We survey wrecks, dams and seabed structures from our own ships, and our workshop builds and maintains the vehicles. We need a tethered underwater ROV that films and measures its subject with three cameras.

1. Ten vehicles a year, serviced on deck with hand tools.
2. Sea water to 2,500 m, IP68. Water at 2 °C, deck at 30 °C.
3. Our cameras: one for stills (80 × 64 mm, 136 mm long with lens) and two for video (44 × 44 mm, 116 mm long). They look the same way, the outer two at least 280 mm apart. That distance may change by 0.5 mm at most between deck and seabed.
4. Steady light of 7,000 lm, and a 60,000 lm flash four times a second.
5. The survey view is set by hand on deck, from at least 10° up to 25° down, and stays put under a 200 N push.
6. The pilot's own view swings from straight up to straight down during the dive.
7. It moves ahead, sideways and vertically, and turns: 2 knots ahead, and holding against 1 knot from the side.
8. It carries a 15 kg steel payload on four M8 bolts, 200 × 32 mm apart. With or without it, it rests within 5° of level.
9. If power or data fails, the thrusters stop and it rises by itself.
10. It fits our launch cage: 1,400 mm long, 750 wide, 1,200 high.
11. At most 250 kg. Alone, it is lifted only by the deck crane, by one eye for a one-tonne shackle. Allow 1.5 times its weight. Crew will pull anywhere on its frame with 500 N.
12. The cage supplies 320 V DC, 6 kW continuous (20 A, or 55 A for 10 s) and a data pair through a 12 mm tether, 100 m at most.
13. The drive electronics can be reached without removing thrusters, floats or cameras.
14. It stands on deck and touches down on rock without harm to any housing.

The designer's answer:

## What the dive and the crane ask

At 2,500 m the sea presses with 1,025 × 9.81 × 2,500 = 25 MPa. For drag I take a coefficient of 1.2. Ahead, 0.68 m² at 2 knots gives 440 N. Sideways, 1.28 m² at 1 knot gives 210 N. The mass budget is 220 kg, so the crane case is 220 × 9.81 × 1.5 = 3.2 kN.

## Floats above, weight below, cameras ahead

Two foam floats sit on a tube frame, and a skid hangs under it. This keeps buoyancy high and weight low, so pitch and roll need no thrusters. The camera head stands ahead of the skid, where nothing enters its view.

| Choice | Taken | Rejected | Why it loses |
|---|---|---|---|
| Buoyancy | Syntactic foam, 0.42 kg/l | Hollow aluminium tubes | A tube for 25 MPa (203 over 170 mm) weighs 0.81 kg/l. The 77 kg of lift would take 350 litres, against 127 of foam |
| Level thrusters | Aft pair straight, front pair at 45° | All four at 45° | Ahead thrust falls from 973 to 806 N, while sideways thrust is already ample |
| Motors | Oil-filled, 0.5 bar above the sea | Dry | 25 MPa on the 15 mm seal sleeve pushes the shaft in with 4.4 kN, 15 times the thrust |
| Camera base | 12 mm aluminium yoke | The HDPE head plate itself | Over 312 mm and 28 K, HDPE moves 1.3 mm and aluminium 0.2 mm |

## Five equal thrusters

Each motor gives 3 N m at 3,400 rpm, or 1.07 kW, straight to a 130 mm propeller in a 132 mm duct. I expect 285 N from each, to be tested.

- **Ahead:** 2 × 285 + 2 × 285 × 0.707 = 973 N.
- **Sideways:** 2 × 285 × 0.707 = 403 N. The aft pair then works at about 230 N each, one against the other, to stop the turn.
- **Vertical:** 285 N. The jet passes between the skid's front boards and the electronics pod.

Thrust acts 103 mm from each pylon's foot, which takes 285 × 0.103 = 29 N m on four M8 bolts. Two lip seals face the oil and bear only the compensator's 0.5 bar.

## Three cameras on one bar

The stills camera's bracket reaches 51 mm from the housing's axis, so the bore is 108 mm. Hoods 152 mm across then set a pitch of 156 mm, so the outer cameras stand 312 mm apart. The yoke alone joins the housings. The white plate in front floats on shoulder screws in radial slots, with 1.2 mm of play each way.

Each of the four lamps gives 2,000 lm steadily. A 17,500 lm flash needs about 175 W, far above the lamp's 24 W supply, so a 2,200 µF store at 50 V holds 2.75 J. One 5 ms flash takes 0.9 J.

On each side two disc springs press a phenolic disc against the head's arm with 6 kN. At a friction of 0.2 and with the pressure spread evenly (mean radius 26.7 mm), both discs hold 64 N m; they hold less if it gathers near the screw. A 200 N push at the plate's edge asks 45 N m, and the head's own weight about 9. But a 30 mm washer presses the discs, so at a radius of about 15 mm they hold 36 N m of these 54. A removable pin on each side must therefore lock the arm, in steps. At 28 mm from the pivot even one alone bears 54 / 0.028 = 1.9 kN, or 68 MPa in 6 mm steel.

## The pilot's view

A small gear motor turns the camera through 20 and 80 teeth, behind its own dome. It gives 0.5 N m at 45°/s. The 35 g camera needs about 0.005 N m. Everything runs dry, so no moving seal is needed. Stop pins end the travel at ±92°.

## Dry housings

The highest hoop stress is at the camera housing's dome seat: 2 × 25 × 73.8² / (73.8² − 62.1²) = 171 MPa. The pod's waist sees 167 MPa and the survey bottle's ends 166. 6061-T6 yields at about 276 MPa.

The pod lies athwart. Its lid carries every connector and the whole electronics tray, and draws out to starboard. A round 206 mm lid would foul the bottom rail by 12 mm, so the caps have flats 178 mm apart and clear it by 2 mm. The middle rail on that side comes off with two M10 bolts.

## Frame and lifting

The eye sits on a plate bail between two lift beams, which are welded to the top side rails. These 25 × 3 mm rails are the weakest link: at 1.5 times the weight they see about 140 MPa at the posts, against 205 MPa yield. A 500 N pull in the middle of the longest rail gives 84 MPa.

## Materials and processes for ten a year

| Pieces | Material | Process | What it asks of the shape |
|---|---|---|---|
| Skid, deck, head plate | HDPE | Routed sheet | Flat pieces; barrel nuts at the main joints |
| Frame | 316 stainless | Sawn, coped or laser cut, TIG welded | Straight tubes, flat plates, flooding holes |
| Housings, caps | 6061-T6 | Turned, anodised | Round seats, lead-ins for O-rings |
| Camera yoke | 6061-T6 | Laser cut, drilled | One flat plate |
| Float covers | HDPE | Rotationally moulded | Play round the foam |
| Ducts, pylons, hoods | Acetal | Turned or milled | Rounded inlets |
| Propellers | A356 | Investment cast | Only bore, pin slot and nut seat machined |
| Tilt gears | Brass | Hobbed | Hub for a set screw |
| Tray, shelf | 5052 | Laser cut, bent | One bend each |

Motors, drives, domes, connectors, seals, compensator, foam blocks and anodes are bought.

## Leads and oil

The tether ends in an oil-filled can, and a wire grip takes its pull to the bail. Feed, thruster, video and the other 24 V leads use four connector series that don't mate with each other. The video lead hangs in a bight behind the front brace to follow the head's tilt. Six 6 mm hoses run from the compensator to the five motors and the can.

## Build and service

Weld the frame, then add the deck, heave thruster, pilot camera, can, compensator and floats. Hang the level thrusters and the pod tube, bolt on the skid and head, and slide in the pod's lid with its tray. Plug in the leads, fill with oil, bleed, and trim in a tank. For service, unplug the lid, take off the rail and draw the tray out.

## Check against the brief

| Need | Verdict |
|---|---|
| 2,500 m, IP68 | Met by calculation, 171 of 276 MPa; each housing to be pressure tested |
| Camera distance | Met: 312 mm, changing by 0.2 |
| Light | Met by rating: 8,000 lm steady, 70,000 lm flash; four flashes a second take 3.5 W a lamp |
| Survey view | Range met: 15° up, 30° down; grip missed until pins lock the arms, then to be tested |
| Pilot's view | Tilt met, ±92°; view partly missed: straight up or down, the bezel hides the rear half of the picture, and below, the head's leads cross the rest. Is that enough, or shall we work out a longer dome and another way for the leads? |
| Speeds | 973 N against 440, 403 against 210; to be tested |
| Payload, level | It replaces five lead weights: 13.0 kg in water against 12.9. Estimated 2.7° nose down; to be tested |
| Rises on failure | Thrusters stop with power or link. At the estimated 209 kg it rises, to be tested; missed at the full 220 kg budget until lead is taken off |
| Cage | Met: 1,220 mm at full down tilt, 652 wide, 1,045 high, with the loose survey link tied up |
| Mass | Met: 220 kg budget |
| Crane, 500 N pull | Met for the crane, 140 MPa, and on the rails, 84; missed at the two 3 mm brackets on the front posts: a fore-and-aft pull at the tip gives 500 × 67 / 90 = 372 MPa, so they must be 5 mm thick, for 134 |
| 6 kW supply | Met with four thrusters at full power: about 5.5 kW at 85% efficiency, the tether's loss included; missed with all five, about 6.8 kW, so speeds must be capped |
| Access to electronics, hand tools | Met: two M10 bolts and the lid's six M6 screws |
| Touching down | Met on flat ground; missed on deck, where a forward pull at the bail tips it onto its head: 500 × 1.045 = 522 N m against 209 × 9.81 × 0.15 = 308, so the runners must reach 150 mm farther forward; missed over rocks higher than 70 mm, which is the survey bottle's clearance, so the rear floor board must be 140 mm wide throughout, as at its ends, with longer bands round it and the bottle; missed too over rocks higher than 135 mm under the head, where the lower lamps' glass hangs at full down tilt, so these two lamps need guards |

**Trade-offs I accept**

- The vehicle displaces only about 210 kg. If it reaches its full 220 kg budget, the lead comes out just to float it, and less than 3 kg of lift is left for a payload. To keep the payload, each kilogram above 209 needs 1.7 litres more foam.
- A crane jerk above about 2.2 times the weight would bend the top rails.
- Full vertical thrust pitches the vehicle by about 4°, which in a climb adds to the payload's 2.7°.
- Only the pod has a leak probe; the 24 V housings have none.

The model that follows doesn't show these changes yet. Runners, head pivots, lower lamps, floor board and brackets must be redrawn before we release it. Foam waits for the first weighing, and the pilot's dome for your answer.

design.py (build123d, millimetres) builds the pieces and their assembly, and ends with product, the parts list, where each made piece names the folder of its shop programs. Its other words: bodies: what moves as one, the first standing still; joins: how the copies of a body hold; joints: a tree, each at 0 in the pose drawn; stops: copies that meet at the end of a range; couples: gears, screws, belts and cables; cables: drawn only; order: each copy with the way it comes from, and how far; show: about six seconds of the product at work; yearly: how many are made in a year; spec: the ratings, loads, sizes and flows of such a product; drives: what moves each axis; tools: tool points with their payload; balances: it walks, flies, swims or balances. Part 1 of 5:

FILE: design.py
"""Tethered survey ROV: twin floats on a tube frame, five thrusters, and a skid with a three-camera head.

x points to port, y aft and z up. Plates lie on their XY plane; round pieces turn about their z.
"""

from functools import cache
from math import acos, asin, atan, cos, degrees, hypot, pi, prod, radians, sin, sqrt
from typing import NamedTuple

from build123d import *


# ---------------------------------------------------------------- sizes

# Skid
SHEET = 20
SKID_HALF, SKID_LENGTH, SKID_HEIGHT = 310, 750, 290
SKID_INSIDE = SKID_HALF - SHEET
RUNNER_R, EDGE_R = 85, 3
SIDE_RIM = 46  # left round the windows
DIAGONAL_TIE, DIAGONAL_SLOPE, DIAGONAL_WIDTH = (251, 172), 33, 52.6  # a cable tie lies round each diagonal of the port side
BARREL_X = SKID_INSIDE - 30
BRACE_Y = (22, SKID_LENGTH - 22)
BRACE_SCREW_Z = (273, 220, 167, 114)
BRACE_FOOT_Z, BRACE_LEG_X = 90, 232
FLOOR_Y, FLOOR_Z, FLOOR_SCREW, FLOOR_WAIST, FLOOR_END = (162, 570), 10, 52, 70, 140
TOP_Y, TOP_Z, TOP_SCREW, TOP_WIDTH = (188, 562), 258, 22, 85
TIE_BOLT_X = 255
JET_SCALLOP = (75, 125, 35)  # in the top board's aft edge: half width at its floor and at its mouth, and depth
PAYLOAD_BOLT = (100, 16)
WEIGHT, WEIGHT_SCREW, WEIGHT_Y = (300, 60, 14), 110, 12
SKID_FLOAT, SKID_FLOAT_FRONT, SKID_FLOAT_BAY, SKID_FLOAT_BOLT = (474, 305, 192), -150, (196, 160), (200, 25)
BALLAST_X = 40  # it offsets the bottle and the pod's plugs

# Head
PIVOT_Y, PIVOT_Z, PIVOT_BACK = -270, 332, 125
HEAD_DIP, HEAD_UP, HEAD_DOWN = 3, 15, 30  # as set, and the ends of its slot
CAMERA_PITCH, CAMERA_LOBE, CAMERA_SCREW = 156, 105, (60, 70)
LAMP_X, LAMP_Z, LAMP_LOBE, LAMP_SCREW_R = 262, 124, 62, 52.5
PLATE_WAIST, PLATE_EDGE_R = 270, 5
YOKE_T = 12  # it alone holds the three cameras to each other
PLATE_PLAY, PLATE_LIFT = 1.2, 0.2  # the plate floats on the yoke: so far each way for 30 K, and so far under its screws' heads
SHOULDER_D, SHOULDER_HEAD, SHOULDER_THREAD, INNER_SHOULDER = 6, (10, 4.5), (2.4, 9.5), 12  # ISO 7379: the head across and high, the thread from and to, and the sunk screws' length
CHEEK_X = SKID_INSIDE - SHEET
CHEEK_BOLT_Z, CHEEK_BARREL_Y = (246, 194, 140), -8
CHEEK_NECK_R = 20  # where the cheek passes under the frame's post
RIB_START, RIB_LENGTH, RIB_WIDTH, RIB_SLOPE = (-231, 330), 176, 40, -6
ARM_T, ARM_R, ARM_SCREW = 26, 38, 22
STOP_R, STOP_D, STOP_LENGTH = 28, 10, 35
CHEEK_PLATE_T, FRICTION_T, BUSH_D, PIVOT_D, BUSH_PILOT, BUSH_PLAY = 5, 2, 30, 20, 5, 0.3
BUSH_SQUARE, BUSH_SQUARE_R, THRUST_WASHER = 16, 2, (20.2, 29.8, 1.5)  # the square keys the bush to its arm
HEAD_FLOAT_HEIGHT, HEAD_FLOAT_R, HEAD_SEAM_R = 244, 14, 5
CAMERA_XS = (-CAMERA_PITCH, 0, CAMERA_PITCH)
CORNERS = ((1, 1), (1, -1), (-1, 1), (-1, -1))

# Camera housings
CAMERA_D, CAMERA_LENGTH, PILOT_LENGTH = 130, 216, 100
COLLAR_D, COLLAR_SCREW_R, CAMERA_BORE, CAMERA_THROAT = 147.6, 69.8, 108, 100
DOME_R, DOME_FLANGE_D, DOME_Z = 58, 124, -12
HOOD_D, HOOD_HEIGHT, BEZEL_T, HOOD_SCREW_R, HOOD_SCREW_ANGLES = 152, 40, 8, 69, (35, 145, 215, 325)
CAMERA_CAP_D, CAMERA_CAP_SCREW_R = 146, 59.5
CAMERA_PORTS = ((18, 32), (-18, 32))
CAP_T, SPIGOT, CAP_THREAD = 16, 16, 16  # a cap's screws catch before its O-ring does, and draw it in
SEAT_T, DOME_PLAY = 0.5, 0.06  # the play is too narrow for the O-ring to be pressed into
PILOT_Y, PILOT_Z, PILOT_BEZEL_T, HOLDER_T, HOLDER_SCREW = -42, 845, 4, 25, 50
PILOT_COLLAR = 45  # it reaches back to the holder
STILLS = dict(half=32, back=-150, front=-100)
VIDEO = dict(half=22, back=-130, front=-75)
SLED_T, SLED_FOOT, SLED_HALF, SLED_TOP, SLED_SCREW, SLED_PIN = 14, 12, 22, 24, (14, 18), (14, -8)
DOWEL_D, CAP_DOWEL, LOCATING_PIN = 3, (20, 7), (8, 5)  # their lengths, and how deep they are pressed in
DIAMOND_D, DIAMOND_LAND, DIAMOND_WIDTH, DIAMOND_LEAD = 2.98, 0.8, 2.4, 0.3  # the head of a cap's second pin: the two pins' distance may stray by 0.08 each way

# Pilot camera tilt
MODULE, PINION_TEETH, WHEEL_TEETH, GEAR_WIDTH = 0.5, 20, 80, 3
GEAR_CENTRES = MODULE * (PINION_TEETH + WHEEL_TEETH) / 2
FORK_X, FORK_T, FORK_WIDTH, FORK_FLOOR, FORK_SCREW, TILT_BASE_T = 20, 6, 22, 1.2, 6.5, 3
TILT_Z = PILOT_BEZEL_T
FORK_LENGTH = TILT_Z + PILOT_LENGTH - SPIGOT - TILT_BASE_T
GEAR_X = FORK_X + FORK_T + 2
AXLE_FLAT, PILOT_SCREW, MOTOR_SCREW = 3, 9, 4.5
TILT_STOP, TILT_PIN_R = 92, 15.5

# Lamps
LAMP_D, LAMP_FLANGE_D, LAMP_FLANGE_T, LAMP_BACK_D, LAMP_LENGTH = 87.6, 118, 6, 54, 52
LAMP_DOME_R, LAMP_DOME_FLANGE_D, LAMP_DOME_Z, LAMP_FLOOR = 31, 66, -10, -18
LAMP_BEZEL_T, LAMP_BEZEL_SCREW_R, LED_SCREW = 4, 39.5, 21.5
STORE, STORE_ROOM, LAMP_ANODE_R = (34, 11), (36, 20), 38.5  # the LED's driver with its capacitors, and the room for it: across, deep

# Frame
POST_D, POST_WALL, RAIL_D, RAIL_WALL = 32, 2, 25, 3
FRAME_X, FRAME_Y = 298, (-15, 700)
POST_TOP, POST_CAP_T = 670, 4
POST_FOOT = SKID_HEIGHT + POST_CAP_T
SIDE_RAIL_Z = (SKID_HEIGHT + RAIL_D / 2, 375, 657)
CROSS_RAIL_Z = (329, 638.5)
DECK_Z, DECK_T, DECK_HALF = CROSS_RAIL_Z[1] + RAIL_D / 2, 25, 277
DECK_TOP = DECK_Z + DECK_T
DECK_BOLT_X, CRUSH_SLEEVE_D = (-64, 64), 13
OVERSIZE = 3  # of the bolt holes that take up what the welded frame strays
BEAM_Y, BEAM_T, BEAM_FOOT, BEAM_STEP_X = (193, 383), 8, 585, 128  # y of the faces that look at each other
MAST_HALF, MAST_TOP, BAIL_LEG, BAIL_UNDER, BAIL_TOOLING_Z = 36, 945, 40, 960, 880
LIFT_EYE, GRIP_HOLE = (235, 1005), (408, 985)  # y and z; the eye is over the centre of mass
ANODE_X, ANODE_Z = 85, 618
LUG_T = 5
SPARE_TIE_Y = 172
GATE_Z = SIDE_RAIL_Z[1]  # to starboard this rail is bolted to lugs, since it crosses the pod's lid
TONGUE, TONGUE_TIP, TONGUE_ROOT, RAIL_COLLAR = (LUG_T / 2, LUG_T / 2 + 6), 14, 17, 10  # of its ends: the faces from the axis, and the lengths from the bolt
BRACKET_Z, BRACKET = 525, (67, 60, 3)

# Floats
FLOAT_X, FLOAT_Y, FLOAT_TOP = (92, 321), (-20, 692), 994
FLOAT_WIDTH, FLOAT_LENGTH, FLOAT_HEIGHT = FLOAT_X[1] - FLOAT_X[0], FLOAT_Y[1] - FLOAT_Y[0], FLOAT_TOP - DECK_TOP
COVER_WALL, COVER_R, COVER_SHOULDER_R = 3, 10, 22
NOTCH_Y, NOTCH_HEIGHT, NOTCH_DEPTH = (42, 194), 75, 100
FLOAT_FRONT_SCREWS = ((275, 940), (155, 742))
FLOAT_SIDE_SCREWS = ((294, 840), (631, 840))
FLOAT_BOLTS = ((120, 20), (255, 20), (120, 655), (255, 655))
FLOAT_VENTS = (-290, 290)  # along the top
CORE_PLAY, CORE_END_PLAY, CORE_BOSS_D, COVER_HOLE_D = 3, 10, 24, 11  # a cover's length strays by 1%, and by 2 more with the cold
FOAM_DENSITY = 0.42

# Thrusters; z runs from the nose end of the tube to the propeller
MOTOR_D, MOTOR_LENGTH, MOTOR_BORE = 78, 140, 70.05
STATOR_D, STATOR_Z, STACK, STATOR_BORE, END_WINDING, AIR_GAP, ROTOR_BORE = 70, 45, 60, 51, 7, 0.6, 20
MOTOR_SPIGOT, MOTOR_SCREW_IN, NOSE_LENGTH, NOSE_PORT_R = 20, 7, 30, 21
MOUTH_D, MOUTH_DEPTH = 71.5, 10.5  # the tube's mouths are wider than the O-rings, which so pass its screw holes untouched
MOTOR_SINK = 9.7  # for a screw's head and the toothed cone under it
TAIL_SEAT_Z, NOSE_SEAT_Z = MOTOR_LENGTH - MOTOR_SPIGOT, MOTOR_SPIGOT - 6
SHAFT_D, PIN_D, END_FLOAT = 12, 4, 0.15  # the shaft floats so far each way, between the seats in nose and tail
DUCT_Z, DUCT_LENGTH, DUCT_D, DUCT_BORE, WEB_T, BOSS_D, DUCT_HUB_D, DUCT_SCREW_R = 168, 70, 150, 132, 12, 32, 50, 20.5
LIP, LIP_R = 8, 7  # the bell mouth ahead of the spokes: how long, and how round
SPOKE, SPOKE_R, SPOKE_SPAN = 7, 3, (30, 58.5)  # how wide, and the radius on its four edges, from and to
SEAL_Z = DUCT_Z + WEB_T
SEAL, SEAL_SLEEVE_LENGTH, SLEEVE_RAMP = (15, 24, 7), 23, (0.9, 2.5)  # two seals in tandem on a ceramic sleeve with a 20 degree ramp at each end
SEAL_SEAT = 2 * SEAL[2] + 0.3
PROP_Z, PROP_D, PROP_PITCH, HUB_D, HUB_LENGTH, BLADES = 186, 130, 110, 32, 32, 3
BLADE_ROWS = ((11, 9, 8), (20, 14, 6.5), (32, 21, 5), (44, 27, 4), (56, 31, 3.4), (67, 32, 3))  # radius, half width, thickness
PIN_Z, HUB_END = PROP_Z + 3, PROP_Z + HUB_LENGTH
NUT_THREAD, SHANK_END, THREAD_START, SHAFT_END = 10, HUB_END - 4, HUB_END - 1, HUB_END + 16  # for the propeller's lock nut
THRUSTER_Z, MOUNT_Z, MOUNT_T, MOUNT_SCREW = 548, 70, 64, 25
MOUNT_HEIGHT = DECK_Z - THRUSTER_Z
MOTOR_WAIST_D, WAIST_PLAY = 76, 1  # the pylon's seat lies in the waist, whose shoulders take the thrust
PYLON_T, PYLON_CHORD, PYLON_FOOT = 24, (-44, 60), (76, 16)  # the chord runs toward the duct; the foot is so wide and so thick
BAND_WIDTH, BAND_T, BAND_Z, BAND_RISE, BAND_SLOT = 12, 0.8, 7, 45, (34, 6)  # two band clamps pass through the pylon, so far above the motor's axis
AFT_MOUNT, FRONT_MOUNT, FRONT_ANGLE = (228, 490), (120, 95), 45  # front pair
HEAVE_Y, HEAVE_MOUNT_Z = BEAM_Y[1] - MOUNT_HEIGHT, 820  # its jet passes between the skid's front boards and the pod

# Drive pod
POD_Y, POD_Z, POD_D, POD_WAIST_D, POD_BORE, POD_SEAT, POD_LENGTH = 485, 406, 206, 203, 170, 172, 420
POD_CAP_T, POD_SPIGOT, POD_SCREW_R, POD_PORT_R = 24, 26, 94.5, 62
POD_FLAT = 89  # from the axis: the caps' flats pass between the bottom side rail and the aft thruster
POD_PORT_NAMES = ("port aft", "tether feed", "pilot", "heave", "starboard aft", "depth", "starboard front", "skid feed", "port front")
POD_SADDLE_X, POD_SADDLE_T, POD_SADDLE_SCREW = 110, 30, 28
STRAP_WIDTH, STRAP_T, STRAP_LEG, STRAP_HOLE, STRAP_TIP, HORN_Y = 25, 3, 3, 12, 22, 10.5
TRAY_T, TRAY_HALF, TRAY_Z, TRAY_FOOT, TRAY_SCREW = 4, 80, (62, 358), (28, 26), (18, 17)
SHOE_HEIGHT, PAD_T, PAD_GAP = 25, 2, 1.5
TRAY_RISE = SHOE_HEIGHT / 2 + TRAY_T
DRIVE, DRIVE_SCREW, DRIVE_ZS, DRIVE_LEAD_X = (80, 30, 54), 32, (94, 152, 210, 268, 326), 51
CONTROL_BOARD, CONTROL_Z = (90, 84), 110
POWER_BOARD, POWER_Z = (112, 84), 300
MODEM, MODEM_Z, CONVERTER, CONVERTER_Z, MODULE_SCREW = (64, 22, 32), 178, (64, 18, 40), 219, 38
FUSE_HOLDER, FUSE_X, FUSE_SCREW = (26, 20, 12), 63.5, 19
DIODE, DIODE_X, DIODE_Z, DIODE_SCREW = (38, 12, 25), -60, 239, 15  # SOT-227, over a heat shoe
EAR_T = 2.5
BOARD_T, BOARD_SPACER, BOARD_INSET = 1.6, 7, 4.5
POWER_INLETS, POWER_OUTLETS = ((-12, -31), (12, -31)), [(-46 + 18.4 * k, 26) for k in range(6)]
CONTROL_DRIVES = [(-28 + 14 * k, -36) for k in range(5)]
CONTROL_PLUGS = {"supply": (36, 18), "link": (39, -12), "pilot": (-39, -6), "depth": (-20, 36), "leak": (0, 36)}
LEAK_PROBE, LEAK_PROBE_R = (20, 6, 3), 80  # on the lid's inner face, at the bottom of the bore

# Skid bottle, inertial unit, termination and compensator
BOTTLE_D, BOTTLE_BORE, BOTTLE_SEAT, BOTTLE_LENGTH, BOTTLE_SCREW_R, BOTTLE_PORT_R = 110, 90, 92, 278, 50.5, 29
BOTTLE_X, BOTTLE_Z, BOTTLE_SADDLE_X, BOTTLE_SADDLE_T, BOTTLE_SADDLE_SCREW, BAND_X = 89, 125, 52, 25, 20, 87
SHELF_T, SHELF_Y, SHELF_HALF, SHELF_Z, SHELF_FOOT, SHELF_SCREW = 4, -SHOE_HEIGHT / 2, 40, (40, 250), (15, 14), (8, 6)
COMPUTER, COMPUTER_Z, COMPUTER_SCREW = (80, 28, 50), 197, 46
TRIGGER_BOARD, TRIGGER_Z = (84, 64), 100
TRIGGER_PLUGS = {"supply": (-34, 0), "lamps": (-14, 26), "video": (4, 26), "stills": (22, 26), "computer": (36, -7), "signals": (36, 11)}
INERTIAL_X, INERTIAL_Y, INERTIAL_Z, INERTIAL_D, INERTIAL_LENGTH, INERTIAL_CAP = -140, 178, 230, 50, 128, 34
INERTIAL_SCREW_R, INERTIAL_BOLT = 16, 26
CAN_Y, CAN_HEIGHT, CAN_FLOOR, CAN_BOLT_R, CAN_PORT_R, TERMINAL_SCREW = 503, 100, 24, 40, 28, 37
COMPENSATOR_Y, COMPENSATOR_BOLT_R, BARB_R = 632, 58, 28

# Leads, hoses and their clips
LEAD_D, FEED_D, LAMP_LEAD_D, HOSE_D, WIRE_D = 9, 12, 7, 6, 2.5
CLIP_RISE, CLIP_BASE, CLIP_SCREW, TIE_T = 11, 4, 12, 1.3
LANES, LANE_CLIP_X = {"heave": (LEAD_D, 404), "pilot": (LEAD_D, 419), "tether feed": (FEED_D, 434.5)}, (-225, -70)  # under the deck: size and y
HOSE_LANES, HOSE_CLIP_Y = {"heave": 15, "can": 42, "port aft": 56, "starboard aft": -56}, 503  # under the deck: x
FRONT_HOSE_X, FRONT_HOSE_CLIP_Y = 82, (205, 355)  # on the deck
MAST_CLIP_Z, MAST_HOSE_CLIP = 830, (414, 770)
HEAD_LANES, SKID_FEED_CLIP = {"stills": 150, "video": 172, "lamps": 228}, ((-190, -15, 120), -32)  # under the top boards
BIGHT_Y, BIGHT_Z = (95, 155), 175  # the video lead's slack for the head's tilt hangs behind the front brace

# Cut edges that a hand meets
EDGE_BREAK = 0.4

# Standard parts
PORT_D, PORT_DEPTH = 11.11, 14  # 7/16-20 UNF, for micro circular wet-mate connectors
GLAND_D = 20  # M20 x 1.5
PITCH = {2: 0.4, 3: 0.5, 4: 0.7, 5: 0.8, 6: 1, 8: 1.25, 10: 1.5, PORT_D: 1.27, GLAND_D: 1.5}
TAP_DRILL = {2: 1.6, 3: 2.5, 4: 3.3, 5: 4.2, 6: 5, 8: 6.8, 10: 8.5, PORT_D: 9.9, GLAND_D: 18.5}
CLEARANCE = {1.6: 1.8, 3: 3.4, 4: 4.5, 5: 5.5, 6: 6.6, 8: 9, 10: 11}
BARRELS = {6: (10, 20, 10.2), 8: (16, 30, 16.5)}  # barrel nuts by thread: across, long, and their hole
N7, H7, K5 = 0.005, 0.005, 0.004  # a side: what a bearing's seat is tight or free, and its shaft tight
EARTH_LUG_T, EARTH_LUG_EXIT = 0.8, (12, 0, 1.7)
CORD, POD_CORD = 2.5, 3.53  # of 90 Shore A, for 25 MPa
GLANDS = {CORD: (2, 3.4), POD_CORD: (2.85, 4.8)}  # cord: depth from the bore, width
LEAD_IN = {CORD: (1.1, 3), POD_CORD: (1.5, 4)}  # cord: how wide and how long the 20 degree ramp at a bore's mouth is
STEM, PLUG_LENGTH, ELBOW_HEIGHT, ELBOW_REACH, BARB_HEIGHT, BARB_REACH = 12, 70, 40, 30, 12, 22
MICRO_SERIES, VIDEO_SERIES, MOTOR_SERIES, FEED_SERIES = (PORT_D, 17, 15.5), (PORT_D, 19, 17.5), (PORT_D, 21, 19.5), (GLAND_D, 27, 26)  # connectors: stem, flats, sleeve thread

UP, DOWN = (0, 0, 1), (0, 0, -1)
BASED = (Align.CENTER, Align.CENTER, Align.MIN)
HUNG = (Align.CENTER, Align.CENTER, Align.MAX)


# ---------------------------------------------------------------- sketches and holes


def polar(r, angle):
    return r * cos(radians(angle)), r * sin(radians(angle))


def circle_of(r, count, first=0):
    return [polar(r, first + 360 * k / count) for k in range(count)]


def outline(corners, plane=Plane.XY):
    """A sketch through corners (u, v), or (u, v, radius) where they are rounded."""
    if sum(a[0] * b[1] - b[0] * a[1] for a, b in zip(corners, [*corners[1:], corners[0]])) < 0:
        corners = corners[::-1]
    with BuildSketch(plane) as sketch:
        Polygon(*[c[:2] for c in corners], align=None)
        for u, v, *radius in corners:
            if radius:
                fillet(sketch.vertices().sort_by_distance((u, v, 0))[0], radius[0])
    return sketch.sketch


def section(corners):
    """Half the section of a round piece, through corners (r, z)."""
    return outline(corners, Plane.XZ)


def flipped(corners, about=0):
    return [(2 * about - u, *rest) for u, *rest in reversed(corners)]


def both_halves(corners):
    return [*corners, *flipped(corners)]


def face_rims(part, *levels):
    """The outlines of a plate's lower (0) or upper (-1) face."""
    return [e for level in levels for face in part.faces().filter_by(Plane.XY).group_by(Axis.Z)[level] for e in face.edges()]


class Bore(NamedTuple):
    at: tuple  # its mouth
    way: tuple  # into the piece
    d: float
    depth: float
    kind: str = "drill"  # drill, tap, ream or counterbore
    pilot: float = 0  # how deep the drill goes ahead of a tap or reamer
    sink: float = 0  # across the countersink


def clear(at, way, thread, depth, sunk=False):
    return Bore(at, way, CLEARANCE[thread], depth, sink=round(2.24 * thread, 2) if sunk else 0)


def tapped(at, way, thread, depth, pilot=None):
    return Bore(at, way, thread, depth, "tap", pilot or depth + 3 * PITCH[thread])


def port(at, way, wall, thread=PORT_D):
    return tapped(at, way, thread, PORT_DEPTH, wall)


def dowel_seat(at, way, depth):
    return Bore(at, way, DOWEL_D - 0.02, depth + 1.5, "ream", depth + 2)


def dowel_hole(at, way, depth):
    return Bore(at, way, DOWEL_D + 0.02, depth, "ream")


def back(way):
    return tuple(-v for v in way)


class Clip(NamedTuple):
    d: float  # of what it holds
    at: tuple  # its foot
    out: tuple  # from the face that it stands on
    along: tuple  # toward its screw

    def hole(self, depth, pilot=None):
        return tapped(tuple(Vector(self.at) + Vector(self.along) * CLIP_SCREW), back(self.out), 4, depth, pilot)


def cut(holes):
    """Takes the holes out of the part that is being built."""
    tools = []
    for h in holes:
        mouth = Plane(origin=h.at, z_dir=h.way)
        tools.append(Solid.make_cylinder(h.d / 2, h.depth + 0.5, mouth.offset(-0.5)))
        if h.pilot > h.depth:
            tools.append(Solid.make_cylinder((TAP_DRILL[h.d] if h.kind == "tap" else h.d - 0.2) / 2, h.pilot, mouth))
        if h.sink:
            tools.append(Solid.make_cone(h.sink / 2, h.d / 4, h.sink / 2 - h.d / 4, mouth))
    add(tools, mode=Mode.SUBTRACT)


# ---------------------------------------------------------------- skid

SIDE_HOLES = [clear((y, z, SHEET), DOWN, 6, SHEET) for y, z in [
    *[(BRACE_Y[0], z) for z in BRACE_SCREW_Z],
    *[(BRACE_Y[1], z) for z in BRACE_SCREW_Z[:2]],
    *[(y + s * FLOOR_SCREW, FLOOR_Z + SHEET / 2) for y in FLOOR_Y for s in (-1, 1)],
    *[(y + s * TOP_SCREW, TOP_Z + SHEET / 2) for y in TOP_Y for s in (-1, 1)]]]


@cache
def make_skid_side():
    top, middle = SKID_HEIGHT - SIDE_RIM, SKID_LENGTH / 2
    end_window = [(SIDE_RIM, 72, 14), (315, top, 8), (SIDE_RIM, top, 14)]
    with BuildPart() as side:
        extrude(outline([(0, 0, RUNNER_R), (SKID_LENGTH, 0, RUNNER_R), (SKID_LENGTH, SKID_HEIGHT, 6), (0, SKID_HEIGHT, 6)]), SHEET)
        for window in (end_window, flipped(end_window, middle), [(105, SIDE_RIM, 18), (SKID_LENGTH - 105, SIDE_RIM, 18), (middle, 222, 30)]):
            extrude(outline(window), SHEET, mode=Mode.SUBTRACT)
        fillet(face_rims(side.part, 0, -1), EDGE_R)
        cut(SIDE_HOLES)
    return side.part


def barrel_holes(offsets):
    """At both ends of a cross member: a hole for each barrel nut, and one from the edge for its screw."""
    return [hole for s in (-1, 1) for v in offsets for hole in (
        Bore((s * BARREL_X, v, SHEET), DOWN, BARRELS[6][2], SHEET), clear((s * SKID_INSIDE, v, SHEET / 2), (-s, 0, 0), 6, 45))]


def free_rims(part):
    """The edges of a cross member that don't butt on the skid's sides."""
    return [e for e in face_rims(part, 0, -1) if abs(e.center().X) < SKID_INSIDE - 0.1]


FLOOR_HOLES = barrel_holes((-FLOOR_SCREW, FLOOR_SCREW))
BOTTLE_SADDLE_BOLTS = [clear((a * BOTTLE_SADDLE_X, b * BOTTLE_SADDLE_SCREW, SHEET), DOWN, 6, SHEET) for a, b in CORNERS]
PAYLOAD_BOLTS = [clear((a * PAYLOAD_BOLT[0], b * PAYLOAD_BOLT[1], SHEET), DOWN, 8, SHEET) for a, b in CORNERS]


def floor_board(holes):
    end = [(SKID_INSIDE - 90, -FLOOR_WAIST / 2, 50), (SKID_INSIDE - 50, -FLOOR_END / 2, 20), (SKID_INSIDE, -FLOOR_END / 2)]
    end += [(u, -v, *r) for u, v, *r in reversed(end)]
    with BuildPart() as board:
        extrude(outline(both_halves(end)), SHEET)
        fillet(free_rims(board.part), EDGE_R)
        cut(holes)
    return board.part


@cache
def make_front_floor_board():
    return floor_board(FLOOR_HOLES + PAYLOAD_BOLTS)


@cache
def make_rear_floor_board():
    return floor_board(FLOOR_HOLES + BOTTLE_SADDLE_BOLTS)


TIE_BOLTS = [clear((s * TIE_BOLT_X, 0, SHEET), DOWN, 10, SHEET) for s in (-1, 1)]
INERTIAL_BOLTS = [clear((INERTIAL_X - SHEET / 2, INERTIAL_Y - TOP_Y[0] + s * INERTIAL_BOLT, SHEET), DOWN, 6, SHEET, sunk=True) for s in (-1, 1)]
WEIGHT_BOLTS = [clear((s * WEIGHT_SCREW, 0, SHEET), DOWN, 6, SHEET) for s in (-1, 1)]
SKID_FLOAT_BOLTS = [clear((a * SKID_FLOAT_BOLT[0], b * SKID_FLOAT_BOLT[1], SHEET), DOWN, 8, SHEET) for a, b in CORNERS]
HEAD_CLIPS = [Clip(LEAD_D, (x, 10, 0), DOWN, (0, 1, 0)) for x in HEAD_LANES.values()]
SKID_FEED_CLIPS = [Clip(LEAD_D, (x, SKID_FEED_CLIP[1], 0), DOWN, (1, 0, 0)) for x in SKID_FEED_CLIP[0]]
TOP_HOLES = barrel_holes((-TOP_SCREW, TOP_SCREW)) + TIE_BOLTS + INERTIAL_BOLTS + WEIGHT_BOLTS + SKID_FLOAT_BOLTS + [c.hole(14) for c in HEAD_CLIPS + SKID_FEED_CLIPS]


@cache
def make_top_board():
    (floor, mouth, depth), edge = JET_SCALLOP, TOP_WIDTH / 2
    with BuildPart() as board:
        extrude(outline(both_halves([(SKID_INSIDE, -edge), (SKID_INSIDE, edge), (mouth, edge, 20), (floor, edge - depth, 50)])), SHEET)
        fillet(free_rims(board.part), EDGE_R)
        cut(TOP_HOLES)
    return board.part


CHEEK_BOLTS = [clear((s * (CHEEK_X + SHEET / 2), z, SHEET), DOWN, 6, SHEET) for s in (-1, 1) for z in CHEEK_BOLT_Z]
LASHING_HOLES = [Bore((x, z, SHEET), DOWN, 8, SHEET) for x, z in ((-60, 255), (-45, 257), (-86, 225), (-200, 145))]
FRONT_BRACE_HOLES = barrel_holes(BRACE_SCREW_Z) + CHEEK_BOLTS + LASHING_HOLES


@cache
def make_front_brace():
    window = [(BRACE_LEG_X, 140, 14), (BRACE_LEG_X, 238, 15), (195, 271, 15), (62, 271, 7)]
    with BuildPart() as brace:
        extrude(outline(both_halves([(35, 244, 15), (BRACE_LEG_X, BRACE_FOOT_Z, 10), (SKID_INSIDE, BRACE_FOOT_Z), (SKID_INSIDE, SKID_HEIGHT),
                                     (228, SKID_HEIGHT, 20), (200, 314, 20), (165, 314, 20), (137, SKID_HEIGHT, 20)])), SHEET)
        for corners in (window, flipped(window)):
            extrude(outline(corners), SHEET, mode=Mode.SUBTRACT)
        fillet(free_rims(brace.part), EDGE_R)
        cut(FRONT_BRACE_HOLES)
    return brace.part


REAR_BRACE_HOLES = barrel_holes(BRACE_SCREW_Z[:2])


@cache
def make_rear_brace():
    with BuildPart() as brace:
        extrude(outline(both_halves([(205, 250, 15), (225, 200, 10), (SKID_INSIDE, 200), (SKID_INSIDE, SKID_HEIGHT)])), SHEET)
        fillet(free_rims(brace.part), EDGE_R)
        cut(REAR_BRACE_HOLES)
    return brace.part


RIB_SCREWS = (45, RIB_LENGTH - 25)
RIB_BOLTS = [clear((RIB_START[0] + u, RIB_START[1] + v, SHEET), DOWN, 6, SHEET) for u, v in (polar(r, RIB_SLOPE) for r in RIB_SCREWS)]
CHEEK_BACK = BRACE_Y[0] - SHEET / 2
CHEEK_HOLES = [Bore((PIVOT_Y, PIVOT_Z, SHEET), DOWN, BUSH_D, SHEET, "ream"), Bore((PIVOT_Y + STOP_R, PIVOT_Z, SHEET), DOWN, STOP_D - 0.1, SHEET, "ream"), *RIB_BOLTS,
               *[hole for z in CHEEK_BOLT_Z for hole in (Bore((CHEEK_BARREL_Y, z, SHEET), DOWN, BARRELS[6][2], SHEET), clear((CHEEK_BACK, z, SHEET / 2), (-1, 0, 0), 6, 32))]]


@cache
def make_cheek():
    nose, heel = PIVOT_Y - 60, FRAME_Y[0] - POST_D / 2 - 4
    with BuildPart() as cheek:
        extrude(outline([(nose, 415, 55), (nose, 267, 58), (-42, 255, 60), (-24, BRACE_FOOT_Z, 8), (CHEEK_BACK, BRACE_FOOT_Z),
                         (CHEEK_BACK, SKID_HEIGHT - 6), (heel, SKID_HEIGHT - 6, CHEEK_NECK_R), (heel, 360, 40)]), SHEET)
        fillet([e for e in face_rims(cheek.part, 0, -1) if e.center().X < CHEEK_BACK - 0.1], EDGE_R)
        cut(CHEEK_HOLES)
    return cheek.part


CHEEK_PLATE_BORES = [Bore((PIVOT_Y + u, PIVOT_Z, CHEEK_PLATE_T), DOWN, d, CHEEK_PLATE_T, "ream") for u, d in ((0, PIVOT_D), (STOP_R, STOP_D - 0.03))]


@cache
def make_cheek_plate():  # it takes the clamp and the stop pin, and passes their torque to the rib's screws
    with BuildPart() as plate:
        with BuildSketch():
            with Locations((PIVOT_Y, PIVOT_Z)):
                Circle(ARM_R + 4)
            with Locations(Pos(*RIB_START) * Rot(0, 0, RIB_SLOPE) * Pos(RIB_SCREWS[1] / 2 - 10, 0)):
                SlotCenterToCenter(RIB_SCREWS[1] + 20, RIB_WIDTH - 8)
        extrude(amount=CHEEK_PLATE_T)
        cut(CHEEK_PLATE_BORES + RIB_BOLTS)
    return plate.part


RIB_HOLES = [tapped((u, 0, 0), UP, 6, 15, 17) for u in RIB_SCREWS]


@cache
def make_cheek_rib():
    with BuildPart() as rib:
        with BuildSketch():
            SlotCenterPoint((RIB_LENGTH / 2, 0), (RIB_LENGTH, 0), RIB_WIDTH)
        extrude(amount=SHEET)
        fillet(face_rims(rib.part, -1), PLATE_EDGE_R)
        cut(RIB_HOLES)
    return rib.part


BOTTLE_RISE = BOTTLE_Z - FLOOR_Z - SHEET
BOTTLE_SADDLE_HOLES = [tapped((s * BOTTLE_SADDLE_SCREW, -BOTTLE_RISE, BOTTLE_SADDLE_T / 2), (0, 1, 0), 6, 22) for s in (-1, 1)]


@cache
def make_bottle_saddle():
    with BuildPart() as saddle:
        extrude(outline(both_halves([(FLOOR_WAIST / 2 - EDGE_R, -BOTTLE_RISE), (50, -45, 10), (50, -32)])), BOTTLE_SADDLE_T)
        Cylinder(BOTTLE_D / 2, BOTTLE_SADDLE_T, align=BASED, mode=Mode.SUBTRACT)
        cut(BOTTLE_SADDLE_HOLES)
    return saddle.part


INERTIAL_DROP = TOP_Z - INERTIAL_Z
INERTIAL_SCREWS = [clear((u, v, SHEET), DOWN, 5, SHEET) for u, v in circle_of(INERTIAL_SCREW_R, 3, 90)]
INERTIAL_BLOCK_HOLES = INERTIAL_SCREWS + [tapped((s * INERTIAL_BOLT, INERTIAL_DROP, SHEET / 2), (0, -1, 0), 6, 22) for s in (-1, 1)]


@cache
def make_inertial_block():
    with BuildPart() as block:
        extrude(outline(both_halves([(38, -48, 20), (38, INERTIAL_DROP)])), SHEET)
        cut(INERTIAL_BLOCK_HOLES)
    return block.part


TIE_SLEEVE_LENGTH = SIDE_RAIL_Z[0] - LUG_T / 2 - TOP_Z - SHEET
TIE_SLEEVE = [(5.5, 0), (14.5, 0), (15, 0.5), (15, TIE_SLEEVE_LENGTH - 0.5), (14.5, TIE_SLEEVE_LENGTH), (5.5, TIE_SLEEVE_LENGTH)]


@cache
def make_tie_sleeve():
    with BuildPart() as sleeve:
        revolve(section(TIE_SLEEVE), Axis.Z)
    return sleeve.part


# ---------------------------------------------------------------- head; z points forward from the plate's face

LAMP_SCREWS = {(a, b): [(a * (LAMP_X + u), b * (LAMP_Z + v)) for u, v in (polar(LAMP_SCREW_R, t) for t in (30, 90, 210, 270))] for a, b in CORNERS}
CAMERA_SCREWS = [(x + a * CAMERA_SCREW[0], b * CAMERA_SCREW[1]) for x in CAMERA_XS for a, b in CORNERS]
YOKE_SCREWS = {"Yoke screw": (INNER_SHOULDER, [p for p in CAMERA_SCREWS if abs(p[0]) < CAMERA_PITCH]),
               "Outer yoke screw": (SHEET, [p for p in CAMERA_SCREWS if abs(p[0]) > CAMERA_PITCH])}  # the shoulder's length, and the places
PLATE_COUNTERBORE = 5.5
PLATE_HOLES = [
    *[hole for spots in LAMP_SCREWS.values() for p in spots for hole in (clear((*p, 0), DOWN, 4, SHEET), Bore((*p, 0), DOWN, 8, PLATE_COUNTERBORE, "counterbore"))],
    *[Bore((*p, 0), DOWN, SHOULDER_HEAD[0] + 2 * PLATE_PLAY, SHEET - length + PLATE_LIFT, "counterbore") for length, spots in YOKE_SCREWS.values() for p in spots]]


@cache
def make_head_plate():
    with BuildPart() as plate:
        with BuildSketch() as shape:
            with Locations(*[(x, 0) for x in CAMERA_XS]):
                Circle(CAMERA_LOBE)
            with Locations(*[(a * LAMP_X, b * LAMP_Z) for a, b in CORNERS]):
                Circle(LAMP_LOBE)
            web = [(CAMERA_PITCH, 0), (LAMP_X, -LAMP_Z), (PLATE_WAIST, -LAMP_Z), (PLATE_WAIST, LAMP_Z), (LAMP_X, LAMP_Z)]
            add([outline(web), outline(flipped(web))])
            for x, z, radius in ((CAMERA_PITCH / 2, 70, 16), (208, 92, 36), (PLATE_WAIST, 62, 26)):
                fillet([shape.vertices().sort_by_distance((a * x, b * z, 0))[0] for a, b in CORNERS], radius)
        extrude(amount=-SHEET)
        fillet(face_rims(plate.part, -1), PLATE_EDGE_R)
        with Locations(*[(x, 0) for x in CAMERA_XS]):
            Hole(COLLAR_D / 2 + PLATE_PLAY)
        with Locations(*[(a * LAMP_X, b * LAMP_Z) for a, b in CORNERS]):
            Hole(LAMP_D / 2 + 0.2)
        with BuildSketch():  # the slots point to the middle, so that the plate stays centred as it swells and shrinks
            with Locations(*[Pos(x, y) * Rot(0, 0, degrees(atan(y / x))) for x, y in CAMERA_SCREWS]):
                SlotOverall(SHOULDER_D + 2 * PLATE_PLAY, SHOULDER_D + 0.3)
        extrude(amount=-SHEET, mode=Mode.SUBTRACT)
        cut(PLATE_HOLES)
    return plate.part


ARM_X = CHEEK_X - CHEEK_PLATE_T - FRICTION_T - ARM_T / 2
COLLAR_SCREWS = [polar(COLLAR_SCREW_R, t) for t in (60, 120, 240, 300)]
COLLAR_HOLES = {x: [clear((x + u, v, 0), UP, 3, YOKE_T, sunk=True) for u, v in COLLAR_SCREWS] for x in CAMERA_XS}
YOKE_HOLES = [*[tapped((*p, YOKE_T), DOWN, 5, YOKE_T, YOKE_T) for p in CAMERA_SCREWS], *[hole for holes in COLLAR_HOLES.values() for hole in holes],
              *[clear((a * ARM_X, b * ARM_SCREW, YOKE_T), DOWN, 6, YOKE_T, sunk=True) for a, b in CORNERS]]


@cache
def make_head_yoke():
    with BuildPart() as yoke:
        with BuildSketch():
            with Locations(*[(x, 0) for x in CAMERA_XS]):
                Circle(CAMERA_LOBE - 4)
            RectangleRounded(2 * PLATE_WAIST - 2, 2 * ARM_R + 6, 5)
            with Locations(*[(a * LAMP_X, b * LAMP_Z) for a, b in CORNERS]):
                Circle(LAMP_FLANGE_D / 2 + 4, mode=Mode.SUBTRACT)
            with Locations(*[(x, 0) for x in CAMERA_XS]):
                Circle(CAMERA_D / 2 + 0.5, mode=Mode.SUBTRACT)
        extrude(amount=YOKE_T)
        chamfer(face_rims(yoke.part, 0, -1), EDGE_BREAK)
        cut(YOKE_HOLES)
    return yoke.part


ARM_LENGTH, ARM_RECESS = PIVOT_BACK - SHEET - YOKE_T, BUSH_PILOT + 1
ARM_THREAD = ARM_T - 2 * ARM_RECESS
ARM_HOLES = [tapped((0, 0, ARM_T - ARM_RECESS), DOWN, 10, ARM_THREAD, ARM_THREAD), *[tapped((-ARM_LENGTH, s * ARM_SCREW, ARM_T / 2), (1, 0, 0), 6, 17) for s in (-1, 1)]]


@cache
def make_trunnion_arm():
    play = 0.5  # degrees that the slot's round ends reach past the stop pin
    with BuildPart() as arm:
        with BuildSketch():
            Circle(ARM_R)
            Rectangle(ARM_LENGTH, 2 * ARM_R, align=(Align.MAX, Align.CENTER))
            SlotArc(Edge.make_circle(STOP_R, start_angle=play - HEAD_DOWN, end_angle=HEAD_UP - play), STOP_D + 0.5, mode=Mode.SUBTRACT)
        extrude(amount=ARM_T)
        with BuildSketch(Plane.XY, Plane.XY.offset(ARM_T)):
            RectangleRounded(BUSH_SQUARE, BUSH_SQUARE, BUSH_SQUARE_R)  # for the bush's square; in both faces, so that one arm serves either side
        extrude(amount=ARM_RECESS, both=True, mode=Mode.SUBTRACT)
        cut(ARM_HOLES)
    return arm.part


BUSH_FLANGE, BUSH_SHOULDER, BUSH_R, PILOT_R = 4, SHEET + BUSH_PLAY - THRUST_WASHER[2], BUSH_D / 2 - 0.1, PIVOT_D / 2 - 0.05
BUSH_LENGTH = BUSH_SHOULDER + THRUST_WASHER[2] + CHEEK_PLATE_T + FRICTION_T + BUSH_PILOT
BUSH_FLAT, BUSH_FLAT_LENGTH = BUSH_SQUARE / 2 - 0.03, ARM_RECESS + 0.5  # from the axis, and along it
PIVOT_BUSH = [(5.5, -BUSH_LENGTH), (PILOT_R - 0.7, -BUSH_LENGTH), (PILOT_R, 0.7 - BUSH_LENGTH), (PILOT_R, -BUSH_SHOULDER), (BUSH_R - 0.5, -BUSH_SHOULDER), (BUSH_R, 0.5 - BUSH_SHOULDER),
              (BUSH_R, 0), (17, 0), (17, BUSH_FLANGE - 1), (16, BUSH_FLANGE), (5.5, BUSH_FLANGE)]


@cache
def make_pivot_bush():  # it turns with arm, springs and screw, and presses thrust washer, cheek plate and friction disc on the arm; the cheek, which would creep, is not squeezed
    with BuildPart() as bush:
        revolve(section(PIVOT_BUSH), Axis.Z)
        with BuildSketch(Plane.XY.offset(-BUSH_LENGTH)):
            Circle(BUSH_R)
            Rectangle(2 * BUSH_FLAT, 2 * BUSH_FLAT, mode=Mode.SUBTRACT)
        extrude(amount=BUSH_FLAT_LENGTH, mode=Mode.SUBTRACT)
    return bush.part


@cache
def make_friction_disc():  # the stop pin keeps it from turning
    with BuildPart() as disc:
        Cylinder(ARM_R, FRICTION_T, align=BASED)
        Hole(PIVOT_D / 2 + 0.1)
        with Locations((STOP_R, 0)):
            Hole(STOP_D / 2 + 0.1)
    return disc.part


HEAD_FLOAT_LENGTH = CAMERA_LENGTH - SHEET - YOKE_T - 0.5  # the camera's cap seats on its housing, not on the float


def head_float(outer_r):
    w, h = CAMERA_PITCH / 2 - 0.2, HEAD_FLOAT_HEIGHT / 2
    with BuildPart() as block:
        extrude(outline([(-w, -h, HEAD_SEAM_R), (w, -h, outer_r), (w, h, outer_r), (-w, h, HEAD_SEAM_R)]), HEAD_FLOAT_LENGTH)
        extrude(outline(both_halves([(h, 0, HEAD_SEAM_R), (h, HEAD_FLOAT_LENGTH, HEAD_FLOAT_R)]), Plane.YZ), CAMERA_PITCH, both=True, mode=Mode.INTERSECT)
        Hole(CAMERA_D / 2 + 0.5)
    return block.part


@cache
def make_middle_head_float():
    return head_float(HEAD_SEAM_R)


@cache
def make_outer_head_float():
    return head_float(HEAD_FLOAT_R)


# ---------------------------------------------------------------- camera housings and lamps


def dome_recess(flange_d, face, seat):
    """From a housing's face inward: the O-ring's gland and the seat of a dome's flange."""
    r, (depth, _) = flange_d / 2, GLANDS[CORD]
    return [(r + depth + 0.5, face), (r + depth, face - 0.5), (r + depth, seat + 2.6), (r + DOME_PLAY, seat + 2.6), (r + DOME_PLAY, seat - SEAT_T)]


def housing_section(length, collar):
    bored, (flare, ramp) = min(120, length - 24), LEAD_IN[CORD]
    return [(CAMERA_BORE / 2 + flare, -length), (CAMERA_D / 2 - 0.5, -length), (CAMERA_D / 2, 0.5 - length), (CAMERA_D / 2, -collar), (COLLAR_D / 2, -collar),
            (COLLAR_D / 2, -1), (COLLAR_D / 2 - 1, 0), *dome_recess(DOME_FLANGE_D, 0, DOME_Z + 3)[:-1], (DOME_FLANGE_D / 2 + DOME_PLAY, DOME_Z - SEAT_T),
            (CAMERA_THROAT / 2, DOME_Z - SEAT_T), (CAMERA_THROAT / 2, bored - length), (CAMERA_BORE / 2, bored - length), (CAMERA_BORE / 2, ramp - length)]


HOOD_SCREWS = [polar(HOOD_SCREW_R, t) for t in HOOD_SCREW_ANGLES]
CAMERA_CAP_SCREWS = circle_of(CAMERA_CAP_SCREW_R, 4, 45)
PILOT_COLLAR_SCREWS = COLLAR_SCREWS[2:]  # the lower pair keeps the pilot camera from sliding and rolling when warmth eases its holder's ring
CAMERA_COLLAR_HOLES = [tapped((*p, -SHEET), UP, 3, 9) for p in COLLAR_SCREWS]
PILOT_COLLAR_HOLES = [tapped((*p, -PILOT_COLLAR), UP, 4, 11) for p in PILOT_COLLAR_SCREWS]


def housing_holes(length, collar_holes):
    rear = [*[tapped((*p, -length), UP, 4, CAP_THREAD) for p in CAMERA_CAP_SCREWS], dowel_seat((0, CAMERA_CAP_SCREW_R, -length), UP, CAP_DOWEL[1])]
    return [tapped((*p, 0), DOWN, 4, 10) for p in HOOD_SCREWS] + rear + collar_holes


def housing(length, collar, collar_holes):
    with BuildPart() as tube:
        revolve(section(housing_section(length, collar)), Axis.Z)
        cut(housing_holes(length, collar_holes))
    return tube.part


@cache
def make_camera_housing():
    return housing(CAMERA_LENGTH, SHEET, CAMERA_COLLAR_HOLES)


@cache
def make_pilot_housing():
    return housing(PILOT_LENGTH, PILOT_COLLAR, PILOT_COLLAR_HOLES)


def spigot(seat, start, end, cord, grooves):
    """The outside of a spigot from its shoulder to its end, with O-ring grooves that begin at these heights."""
    r, (depth, width), way = seat / 2 - 0.04, GLANDS[cord], 1 if end > start else -1
    corners = [(r, start)]
    for z in grooves:
        corners += [(r, z), (seat / 2 - depth, z), (seat / 2 - depth, z + way * width), (r, z + way * width)]
    return [*corners, (r, end - way), (r - 1, end)]


def cap_section(d, thickness, seat, length, cord, grooves):
    """An end cap: its shoulder lies on z = 0 and its spigot points to +z."""
    return [(0, -thickness), (d / 2 - 1, -thickness), (d / 2, 1 - thickness), (d / 2, 0), *spigot(seat, 0, length, cord, grooves), (0, length)]


def cap(corners, holes):
    with BuildPart() as end:
        revolve(section(corners), Axis.Z)
        cut(holes)
    return end.part


def anode_hole(thickness):
    return tapped((0, 0, -thickness), UP, 6, 12)


def jacking_holes(spots, thread, thickness):  # a cap's own screws, driven in here, push it out of its tube
    half = thickness / 2
    return [hole for p in spots for hole in (clear((*p, -thickness), UP, thread, half), tapped((*p, -half), UP, thread, half, half))]


CAP_GROOVE = 8
CAMERA_CAP = cap_section(CAMERA_CAP_D, CAP_T, CAMERA_BORE, SPIGOT, CORD, [CAP_GROOVE])
SLED_SCREWS, SLED_PINS = both_halves([SLED_SCREW]), both_halves([SLED_PIN])
CAMERA_CAP_HOLES = [*[clear((*p, -CAP_T), UP, 4, CAP_T) for p in CAMERA_CAP_SCREWS], *[port((*p, -CAP_T), UP, CAP_T + SPIGOT) for p in CAMERA_PORTS],
                    *[tapped((*p, SPIGOT), DOWN, 4, 10) for p in SLED_SCREWS], *[dowel_seat((*p, SPIGOT), DOWN, LOCATING_PIN[1]) for p in SLED_PINS], anode_hole(CAP_T),
                    dowel_hole((0, CAMERA_CAP_SCREW_R, -CAP_T), UP, CAP_T), *jacking_holes(circle_of(CAMERA_CAP_SCREW_R, 2), 4, CAP_T)]


@cache
def make_camera_cap():
    return cap(CAMERA_CAP, CAMERA_CAP_HOLES)


BEZEL_FOOT = [(DOME_R + 1, -3), (DOME_FLANGE_D / 2 + 1.9, -3), (DOME_FLANGE_D / 2 + 1.9, 0)]
HOOD_RELIEF = [(COLLAR_D / 2 - 1, 0), (COLLAR_D / 2 - 1, 0.7), (HOOD_D / 2, 0.7)]  # the hood doesn't pinch the head plate

HOOD = [*BEZEL_FOOT, *HOOD_RELIEF, (HOOD_D / 2, BEZEL_T), (73, HOOD_HEIGHT), (69.5, HOOD_HEIGHT), (67, BEZEL_T), (DOME_R + 1, BEZEL_T)]
PILOT_BEZEL = [*BEZEL_FOOT, (HOOD_D / 2, 0), (HOOD_D / 2, PILOT_BEZEL_T - 1), (HOOD_D / 2 - 1, PILOT_BEZEL_T), (DOME_R + 1, PILOT_BEZEL_T)]
HOOD_HOLES = [clear((*p, BEZEL_T), DOWN, 4, BEZEL_T) for p in HOOD_SCREWS]
PILOT_BEZEL_HOLES = [clear((*p, PILOT_BEZEL_T), DOWN, 4, PILOT_BEZEL_T) for p in HOOD_SCREWS]
PETALS = both_halves([(16, 22, 15), (31, BEZEL_T, 16), (53, BEZEL_T, 16), (66, HOOD_HEIGHT, 12), (90, HOOD_HEIGHT), (90, 80)])  # what is cut away, seen from the side


@cache
def make_hood():
    with BuildPart() as hood:
        revolve(section(HOOD), Axis.Z)
        extrude(outline(PETALS, Plane.YZ), HOOD_D, both=True, mode=Mode.SUBTRACT)
        cut(HOOD_HOLES)
    return hood.part


@cache
def make_pilot_bezel():
    return cap(PILOT_BEZEL, PILOT_BEZEL_HOLES)


def seat_ring(flange_d, bore):  # keeps the glass off the metal
    with BuildPart() as ring:
        Cylinder(flange_d / 2 - 0.2, SEAT_T, align=BASED)
        Hole(bore / 2)
    return ring.part


@cache
def make_dome_seat():
    return seat_ring(DOME_FLANGE_D, CAMERA_THROAT)


@cache
def make_lamp_dome_seat():
    return seat_ring(LAMP_DOME_FLANGE_D, 2 * LAMP_DOME_R - 10)


def bend_radius(t):
    return t if t <= 3 else 1.25 * t


def angle_section(back, shelf, top, front, t):
    """A bent bracket seen along x: a foot on z = back up to y = top, and a shelf under y = shelf out to z = front."""
    r = bend_radius(t)
    return outline([(top, back), (top, back + t), (shelf, back + t, r), (shelf, front), (shelf - t, front), (shelf - t, back, r + t)], Plane.YZ)


SLED_BACK = SPIGOT - CAMERA_LENGTH


def camera_screws(camera):
    return [(0, -camera["half"] - SLED_T, z) for z in (camera["back"] + 12, camera["front"] - 12)]


def foot_holes(z, thickness):
    """For the screws and pins of a camera cap."""
    return [*[clear((*p, z), UP, 4, thickness) for p in SLED_SCREWS], *[dowel_hole((*p, z), UP, thickness) for p in SLED_PINS]]


def sled_holes(camera):
    return foot_holes(SLED_BACK, SLED_FOOT) + [clear(p, (0, 1, 0), 4, SLED_T) for p in camera_screws(camera)]


def sled_section(camera):
    shelf, face = -camera["half"], SLED_BACK + SLED_FOOT
    return outline([(SLED_TOP, SLED_BACK), (SLED_TOP, face, 2), (shelf, face, 9), (shelf, camera["front"]), (shelf - SLED_T, camera["front"], 2), (shelf - SLED_T, SLED_BACK)], Plane.YZ)


def sled(camera):
    with BuildPart() as bracket:
        extrude(sled_section(camera), SLED_HALF, both=True)
        cut(sled_holes(camera))
    return bracket.part


@cache
def make_stills_sled():
    return sled(STILLS)


@cache
def make_video_sled():
    return sled(VIDEO)


LAMP_FLANGE_Z, STORE_FLOOR = -SHEET - LAMP_FLANGE_T, LAMP_FLOOR - STORE_ROOM[1]
LAMP_BODY = [(0, -LAMP_LENGTH), (LAMP_BACK_D / 2 - 0.5, -LAMP_LENGTH), (LAMP_BACK_D / 2, 0.5 - LAMP_LENGTH), (LAMP_BACK_D / 2, LAMP_FLANGE_Z),
             (LAMP_FLANGE_D / 2 - EDGE_BREAK, LAMP_FLANGE_Z), (LAMP_FLANGE_D / 2, LAMP_FLANGE_Z + EDGE_BREAK), (LAMP_FLANGE_D / 2, -SHEET - EDGE_BREAK),
             (LAMP_FLANGE_D / 2 - EDGE_BREAK, -SHEET), (LAMP_D / 2, -SHEET), (LAMP_D / 2, -LAMP_BEZEL_T - 0.5), (LAMP_D / 2 - 0.5, -LAMP_BEZEL_T),
             *dome_recess(LAMP_DOME_FLANGE_D, -LAMP_BEZEL_T, LAMP_DOME_Z), (LAMP_DOME_R - 5, LAMP_DOME_Z - SEAT_T), (LAMP_DOME_R - 5, LAMP_FLOOR),
             (STORE_ROOM[0] / 2, LAMP_FLOOR), (STORE_ROOM[0] / 2, STORE_FLOOR), (0, STORE_FLOOR)]
LAMP_BEZEL_SCREWS = circle_of(LAMP_BEZEL_SCREW_R, 4, 45)
LAMP_ANODE = tapped((LAMP_ANODE_R, 0, LAMP_FLANGE_Z), UP, 4, 10)
LAMP_HOLES = [*[tapped((*p, -SHEET), DOWN, 4, LAMP_FLANGE_T, LAMP_FLANGE_T) for p in circle_of(LAMP_SCREW_R, 6, 30)],
              *[tapped((*p, -LAMP_BEZEL_T), DOWN, 3, 7) for p in LAMP_BEZEL_SCREWS], LAMP_ANODE,
              *[tapped((0, s * LED_SCREW, LAMP_FLOOR), DOWN, 3, 7) for s in (-1, 1)], port((0, 0, -LAMP_LENGTH), UP, LAMP_LENGTH + STORE_FLOOR)]
LAMP_BEZEL = [(LAMP_DOME_R + 0.3, -LAMP_BEZEL_T), (LAMP_D / 2, -LAMP_BEZEL_T), (LAMP_D / 2, 0), (LAMP_DOME_R + 0.3, 0)]
LAMP_BEZEL_HOLES = [clear((*p, 0), DOWN, 3, LAMP_BEZEL_T, sunk=True) for p in LAMP_BEZEL_SCREWS]


@cache
def make_lamp_body():
    return cap(LAMP_BODY, LAMP_HOLES)


@cache
def make_lamp_bezel():
    return cap(LAMP_BEZEL, LAMP_BEZEL_HOLES)


# ---------------------------------------------------------------- pilot camera

PILOT_RISE, HOLDER_R, HOLDER_LUG, HOLDER_SLIT = PILOT_Z - DECK_TOP, 80, 45, 7
HOLDER_CLAMP = (77, HOLDER_LUG, HOLDER_T / 2)
HOLDER_COLLAR_HOLES = [clear((*p, HOLDER_T), DOWN, 4, HOLDER_T) for p in PILOT_COLLAR_SCREWS]
HOLDER_HOLES = [clear(HOLDER_CLAMP, (0, -1, 0), 6, HOLDER_LUG - HOLDER_SLIT / 2), tapped((HOLDER_CLAMP[0], -HOLDER_SLIT / 2, HOLDER_T / 2), (0, -1, 0), 6, 20),
                *[tapped((s * HOLDER_SCREW, -PILOT_RISE, HOLDER_T / 2), (0, 1, 0), 8, 28) for s in (-1, 1)], *HOLDER_COLLAR_HOLES]


@cache
def make_pilot_holder():
    with BuildPart() as holder:
        with BuildSketch() as shape:
            Circle(HOLDER_R)
            add(outline([(-HOLDER_R, 0), (-HOLDER_R, -PILOT_RISE), (88, -PILOT_RISE), (88, HOLDER_LUG, 4), (0, HOLDER_LUG)]))
            fillet(shape.vertices().sort_by_distance((66, HOLDER_LUG, 0))[0], 6)
            Circle(CAMERA_D / 2, mode=Mode.SUBTRACT)
            Rectangle(100, HOLDER_SLIT, align=(Align.MIN, Align.CENTER), mode=Mode.SUBTRACT)
        extrude(amount=HOLDER_T)
        cut(HOLDER_HOLES)
    return holder.part


FORK_SCREWS = [(a * (FORK_X + FORK_T / 2), b * FORK_SCREW) for a, b in CORNERS]
TILT_BASE_HOLES = [*foot_holes(0, TILT_BASE_T), *[clear((*p, 0), UP, 3, TILT_BASE_T, sunk=True) for p in FORK_SCREWS]]


@cache
def make_tilt_base():
    half = FORK_X + FORK_T + 4
    with BuildPart() as base:
        extrude(outline(both_halves([(half, -14, 5), (half, SLED_TOP, 5)])), TILT_BASE_T)
        cut(TILT_BASE_HOLES)
    return base.part


FORK_HOLES = [Bore((0, 0, FORK_T), DOWN, 9, FORK_T), Bore((-GEAR_CENTRES, 0, FORK_T), DOWN, 4.2, FORK_T),
              *[clear((-GEAR_CENTRES, s * MOTOR_SCREW, FORK_T), DOWN, 1.6, FORK_T) for s in (-1, 1)],
              *[tapped((-FORK_LENGTH, s * FORK_SCREW, FORK_T / 2), (1, 0, 0), 3, 7) for s in (-1, 1)]]
TILT_BEARING = (5, 11, 5)  # 685


@cache
def make_tilt_fork():
    with BuildPart() as fork:
        with BuildSketch():
            Circle(FORK_WIDTH / 2)
            Rectangle(FORK_LENGTH, FORK_WIDTH, align=(Align.MAX, Align.CENTER))
        extrude(amount=FORK_T)
        with BuildSketch(Plane.XY.offset(FORK_T)):
            Circle(TILT_BEARING[1] / 2 - N7)
        extrude(amount=-TILT_BEARING[2], mode=Mode.SUBTRACT)
        with BuildSketch(Plane.XY.offset(FORK_FLOOR)):
            with Locations((-GEAR_CENTRES, 0)):
                RectangleRounded(12.5, 14.5, 2.5)  # N20 gearbox
        extrude(amount=FORK_T, mode=Mode.SUBTRACT)
        cut(FORK_HOLES)
    return fork.part


AXLE_END, AXLE_BARREL, WHEEL_SCREW = GEAR_X + 10, 18, 6.5
AXLE_D = TILT_BEARING[0] - 0.025  # it slides into its bearings with retaining compound
TILT_AXLE = [(0, -FORK_X - FORK_T), (2.2, -FORK_X - FORK_T), (AXLE_D / 2, 0.3 - FORK_X - FORK_T), (AXLE_D / 2, -FORK_X), (3.4, -FORK_X), (3.4, -AXLE_BARREL), (7.5, -AXLE_BARREL),
             (7.5, AXLE_BARREL), (3.4, AXLE_BARREL), (3.4, FORK_X), (AXLE_D / 2, FORK_X), (AXLE_D / 2, AXLE_END - 0.3), (2.2, AXLE_END), (0, AXLE_END)]
AXLE_HOLES = [clear((AXLE_FLAT, 0, s * PILOT_SCREW), (-1, 0, 0), 3, 2 * AXLE_FLAT) for s in (-1, 1)]
AXLE_KEY = (2, GEAR_X + GEAR_WIDTH)  # the set screw's flat: from the axis, and where it begins


@cache
def make_tilt_axle():
    with BuildPart() as axle:
        revolve(section(TILT_AXLE), Axis.Z)
        with Locations(*[(s * (AXLE_FLAT + 5), 0, 0) for s in (-1, 1)]):
            Box(10, 20, 2 * AXLE_BARREL - 8, mode=Mode.SUBTRACT)
        with Locations((AXLE_KEY[0] + 5, 0, AXLE_KEY[1])):
            Box(10, 20, 20, align=BASED, mode=Mode.SUBTRACT)
        cut(AXLE_HOLES)
    return axle.part


BACKLASH = 0.04


def gear_blank(teeth, bore, hub_d, length):
    tip = MODULE * (teeth + 2) / 2
    return [(bore / 2, 0), (tip, 0), (tip, GEAR_WIDTH), (hub_d / 2, GEAR_WIDTH), (hub_d / 2, length), (bore / 2, length)]
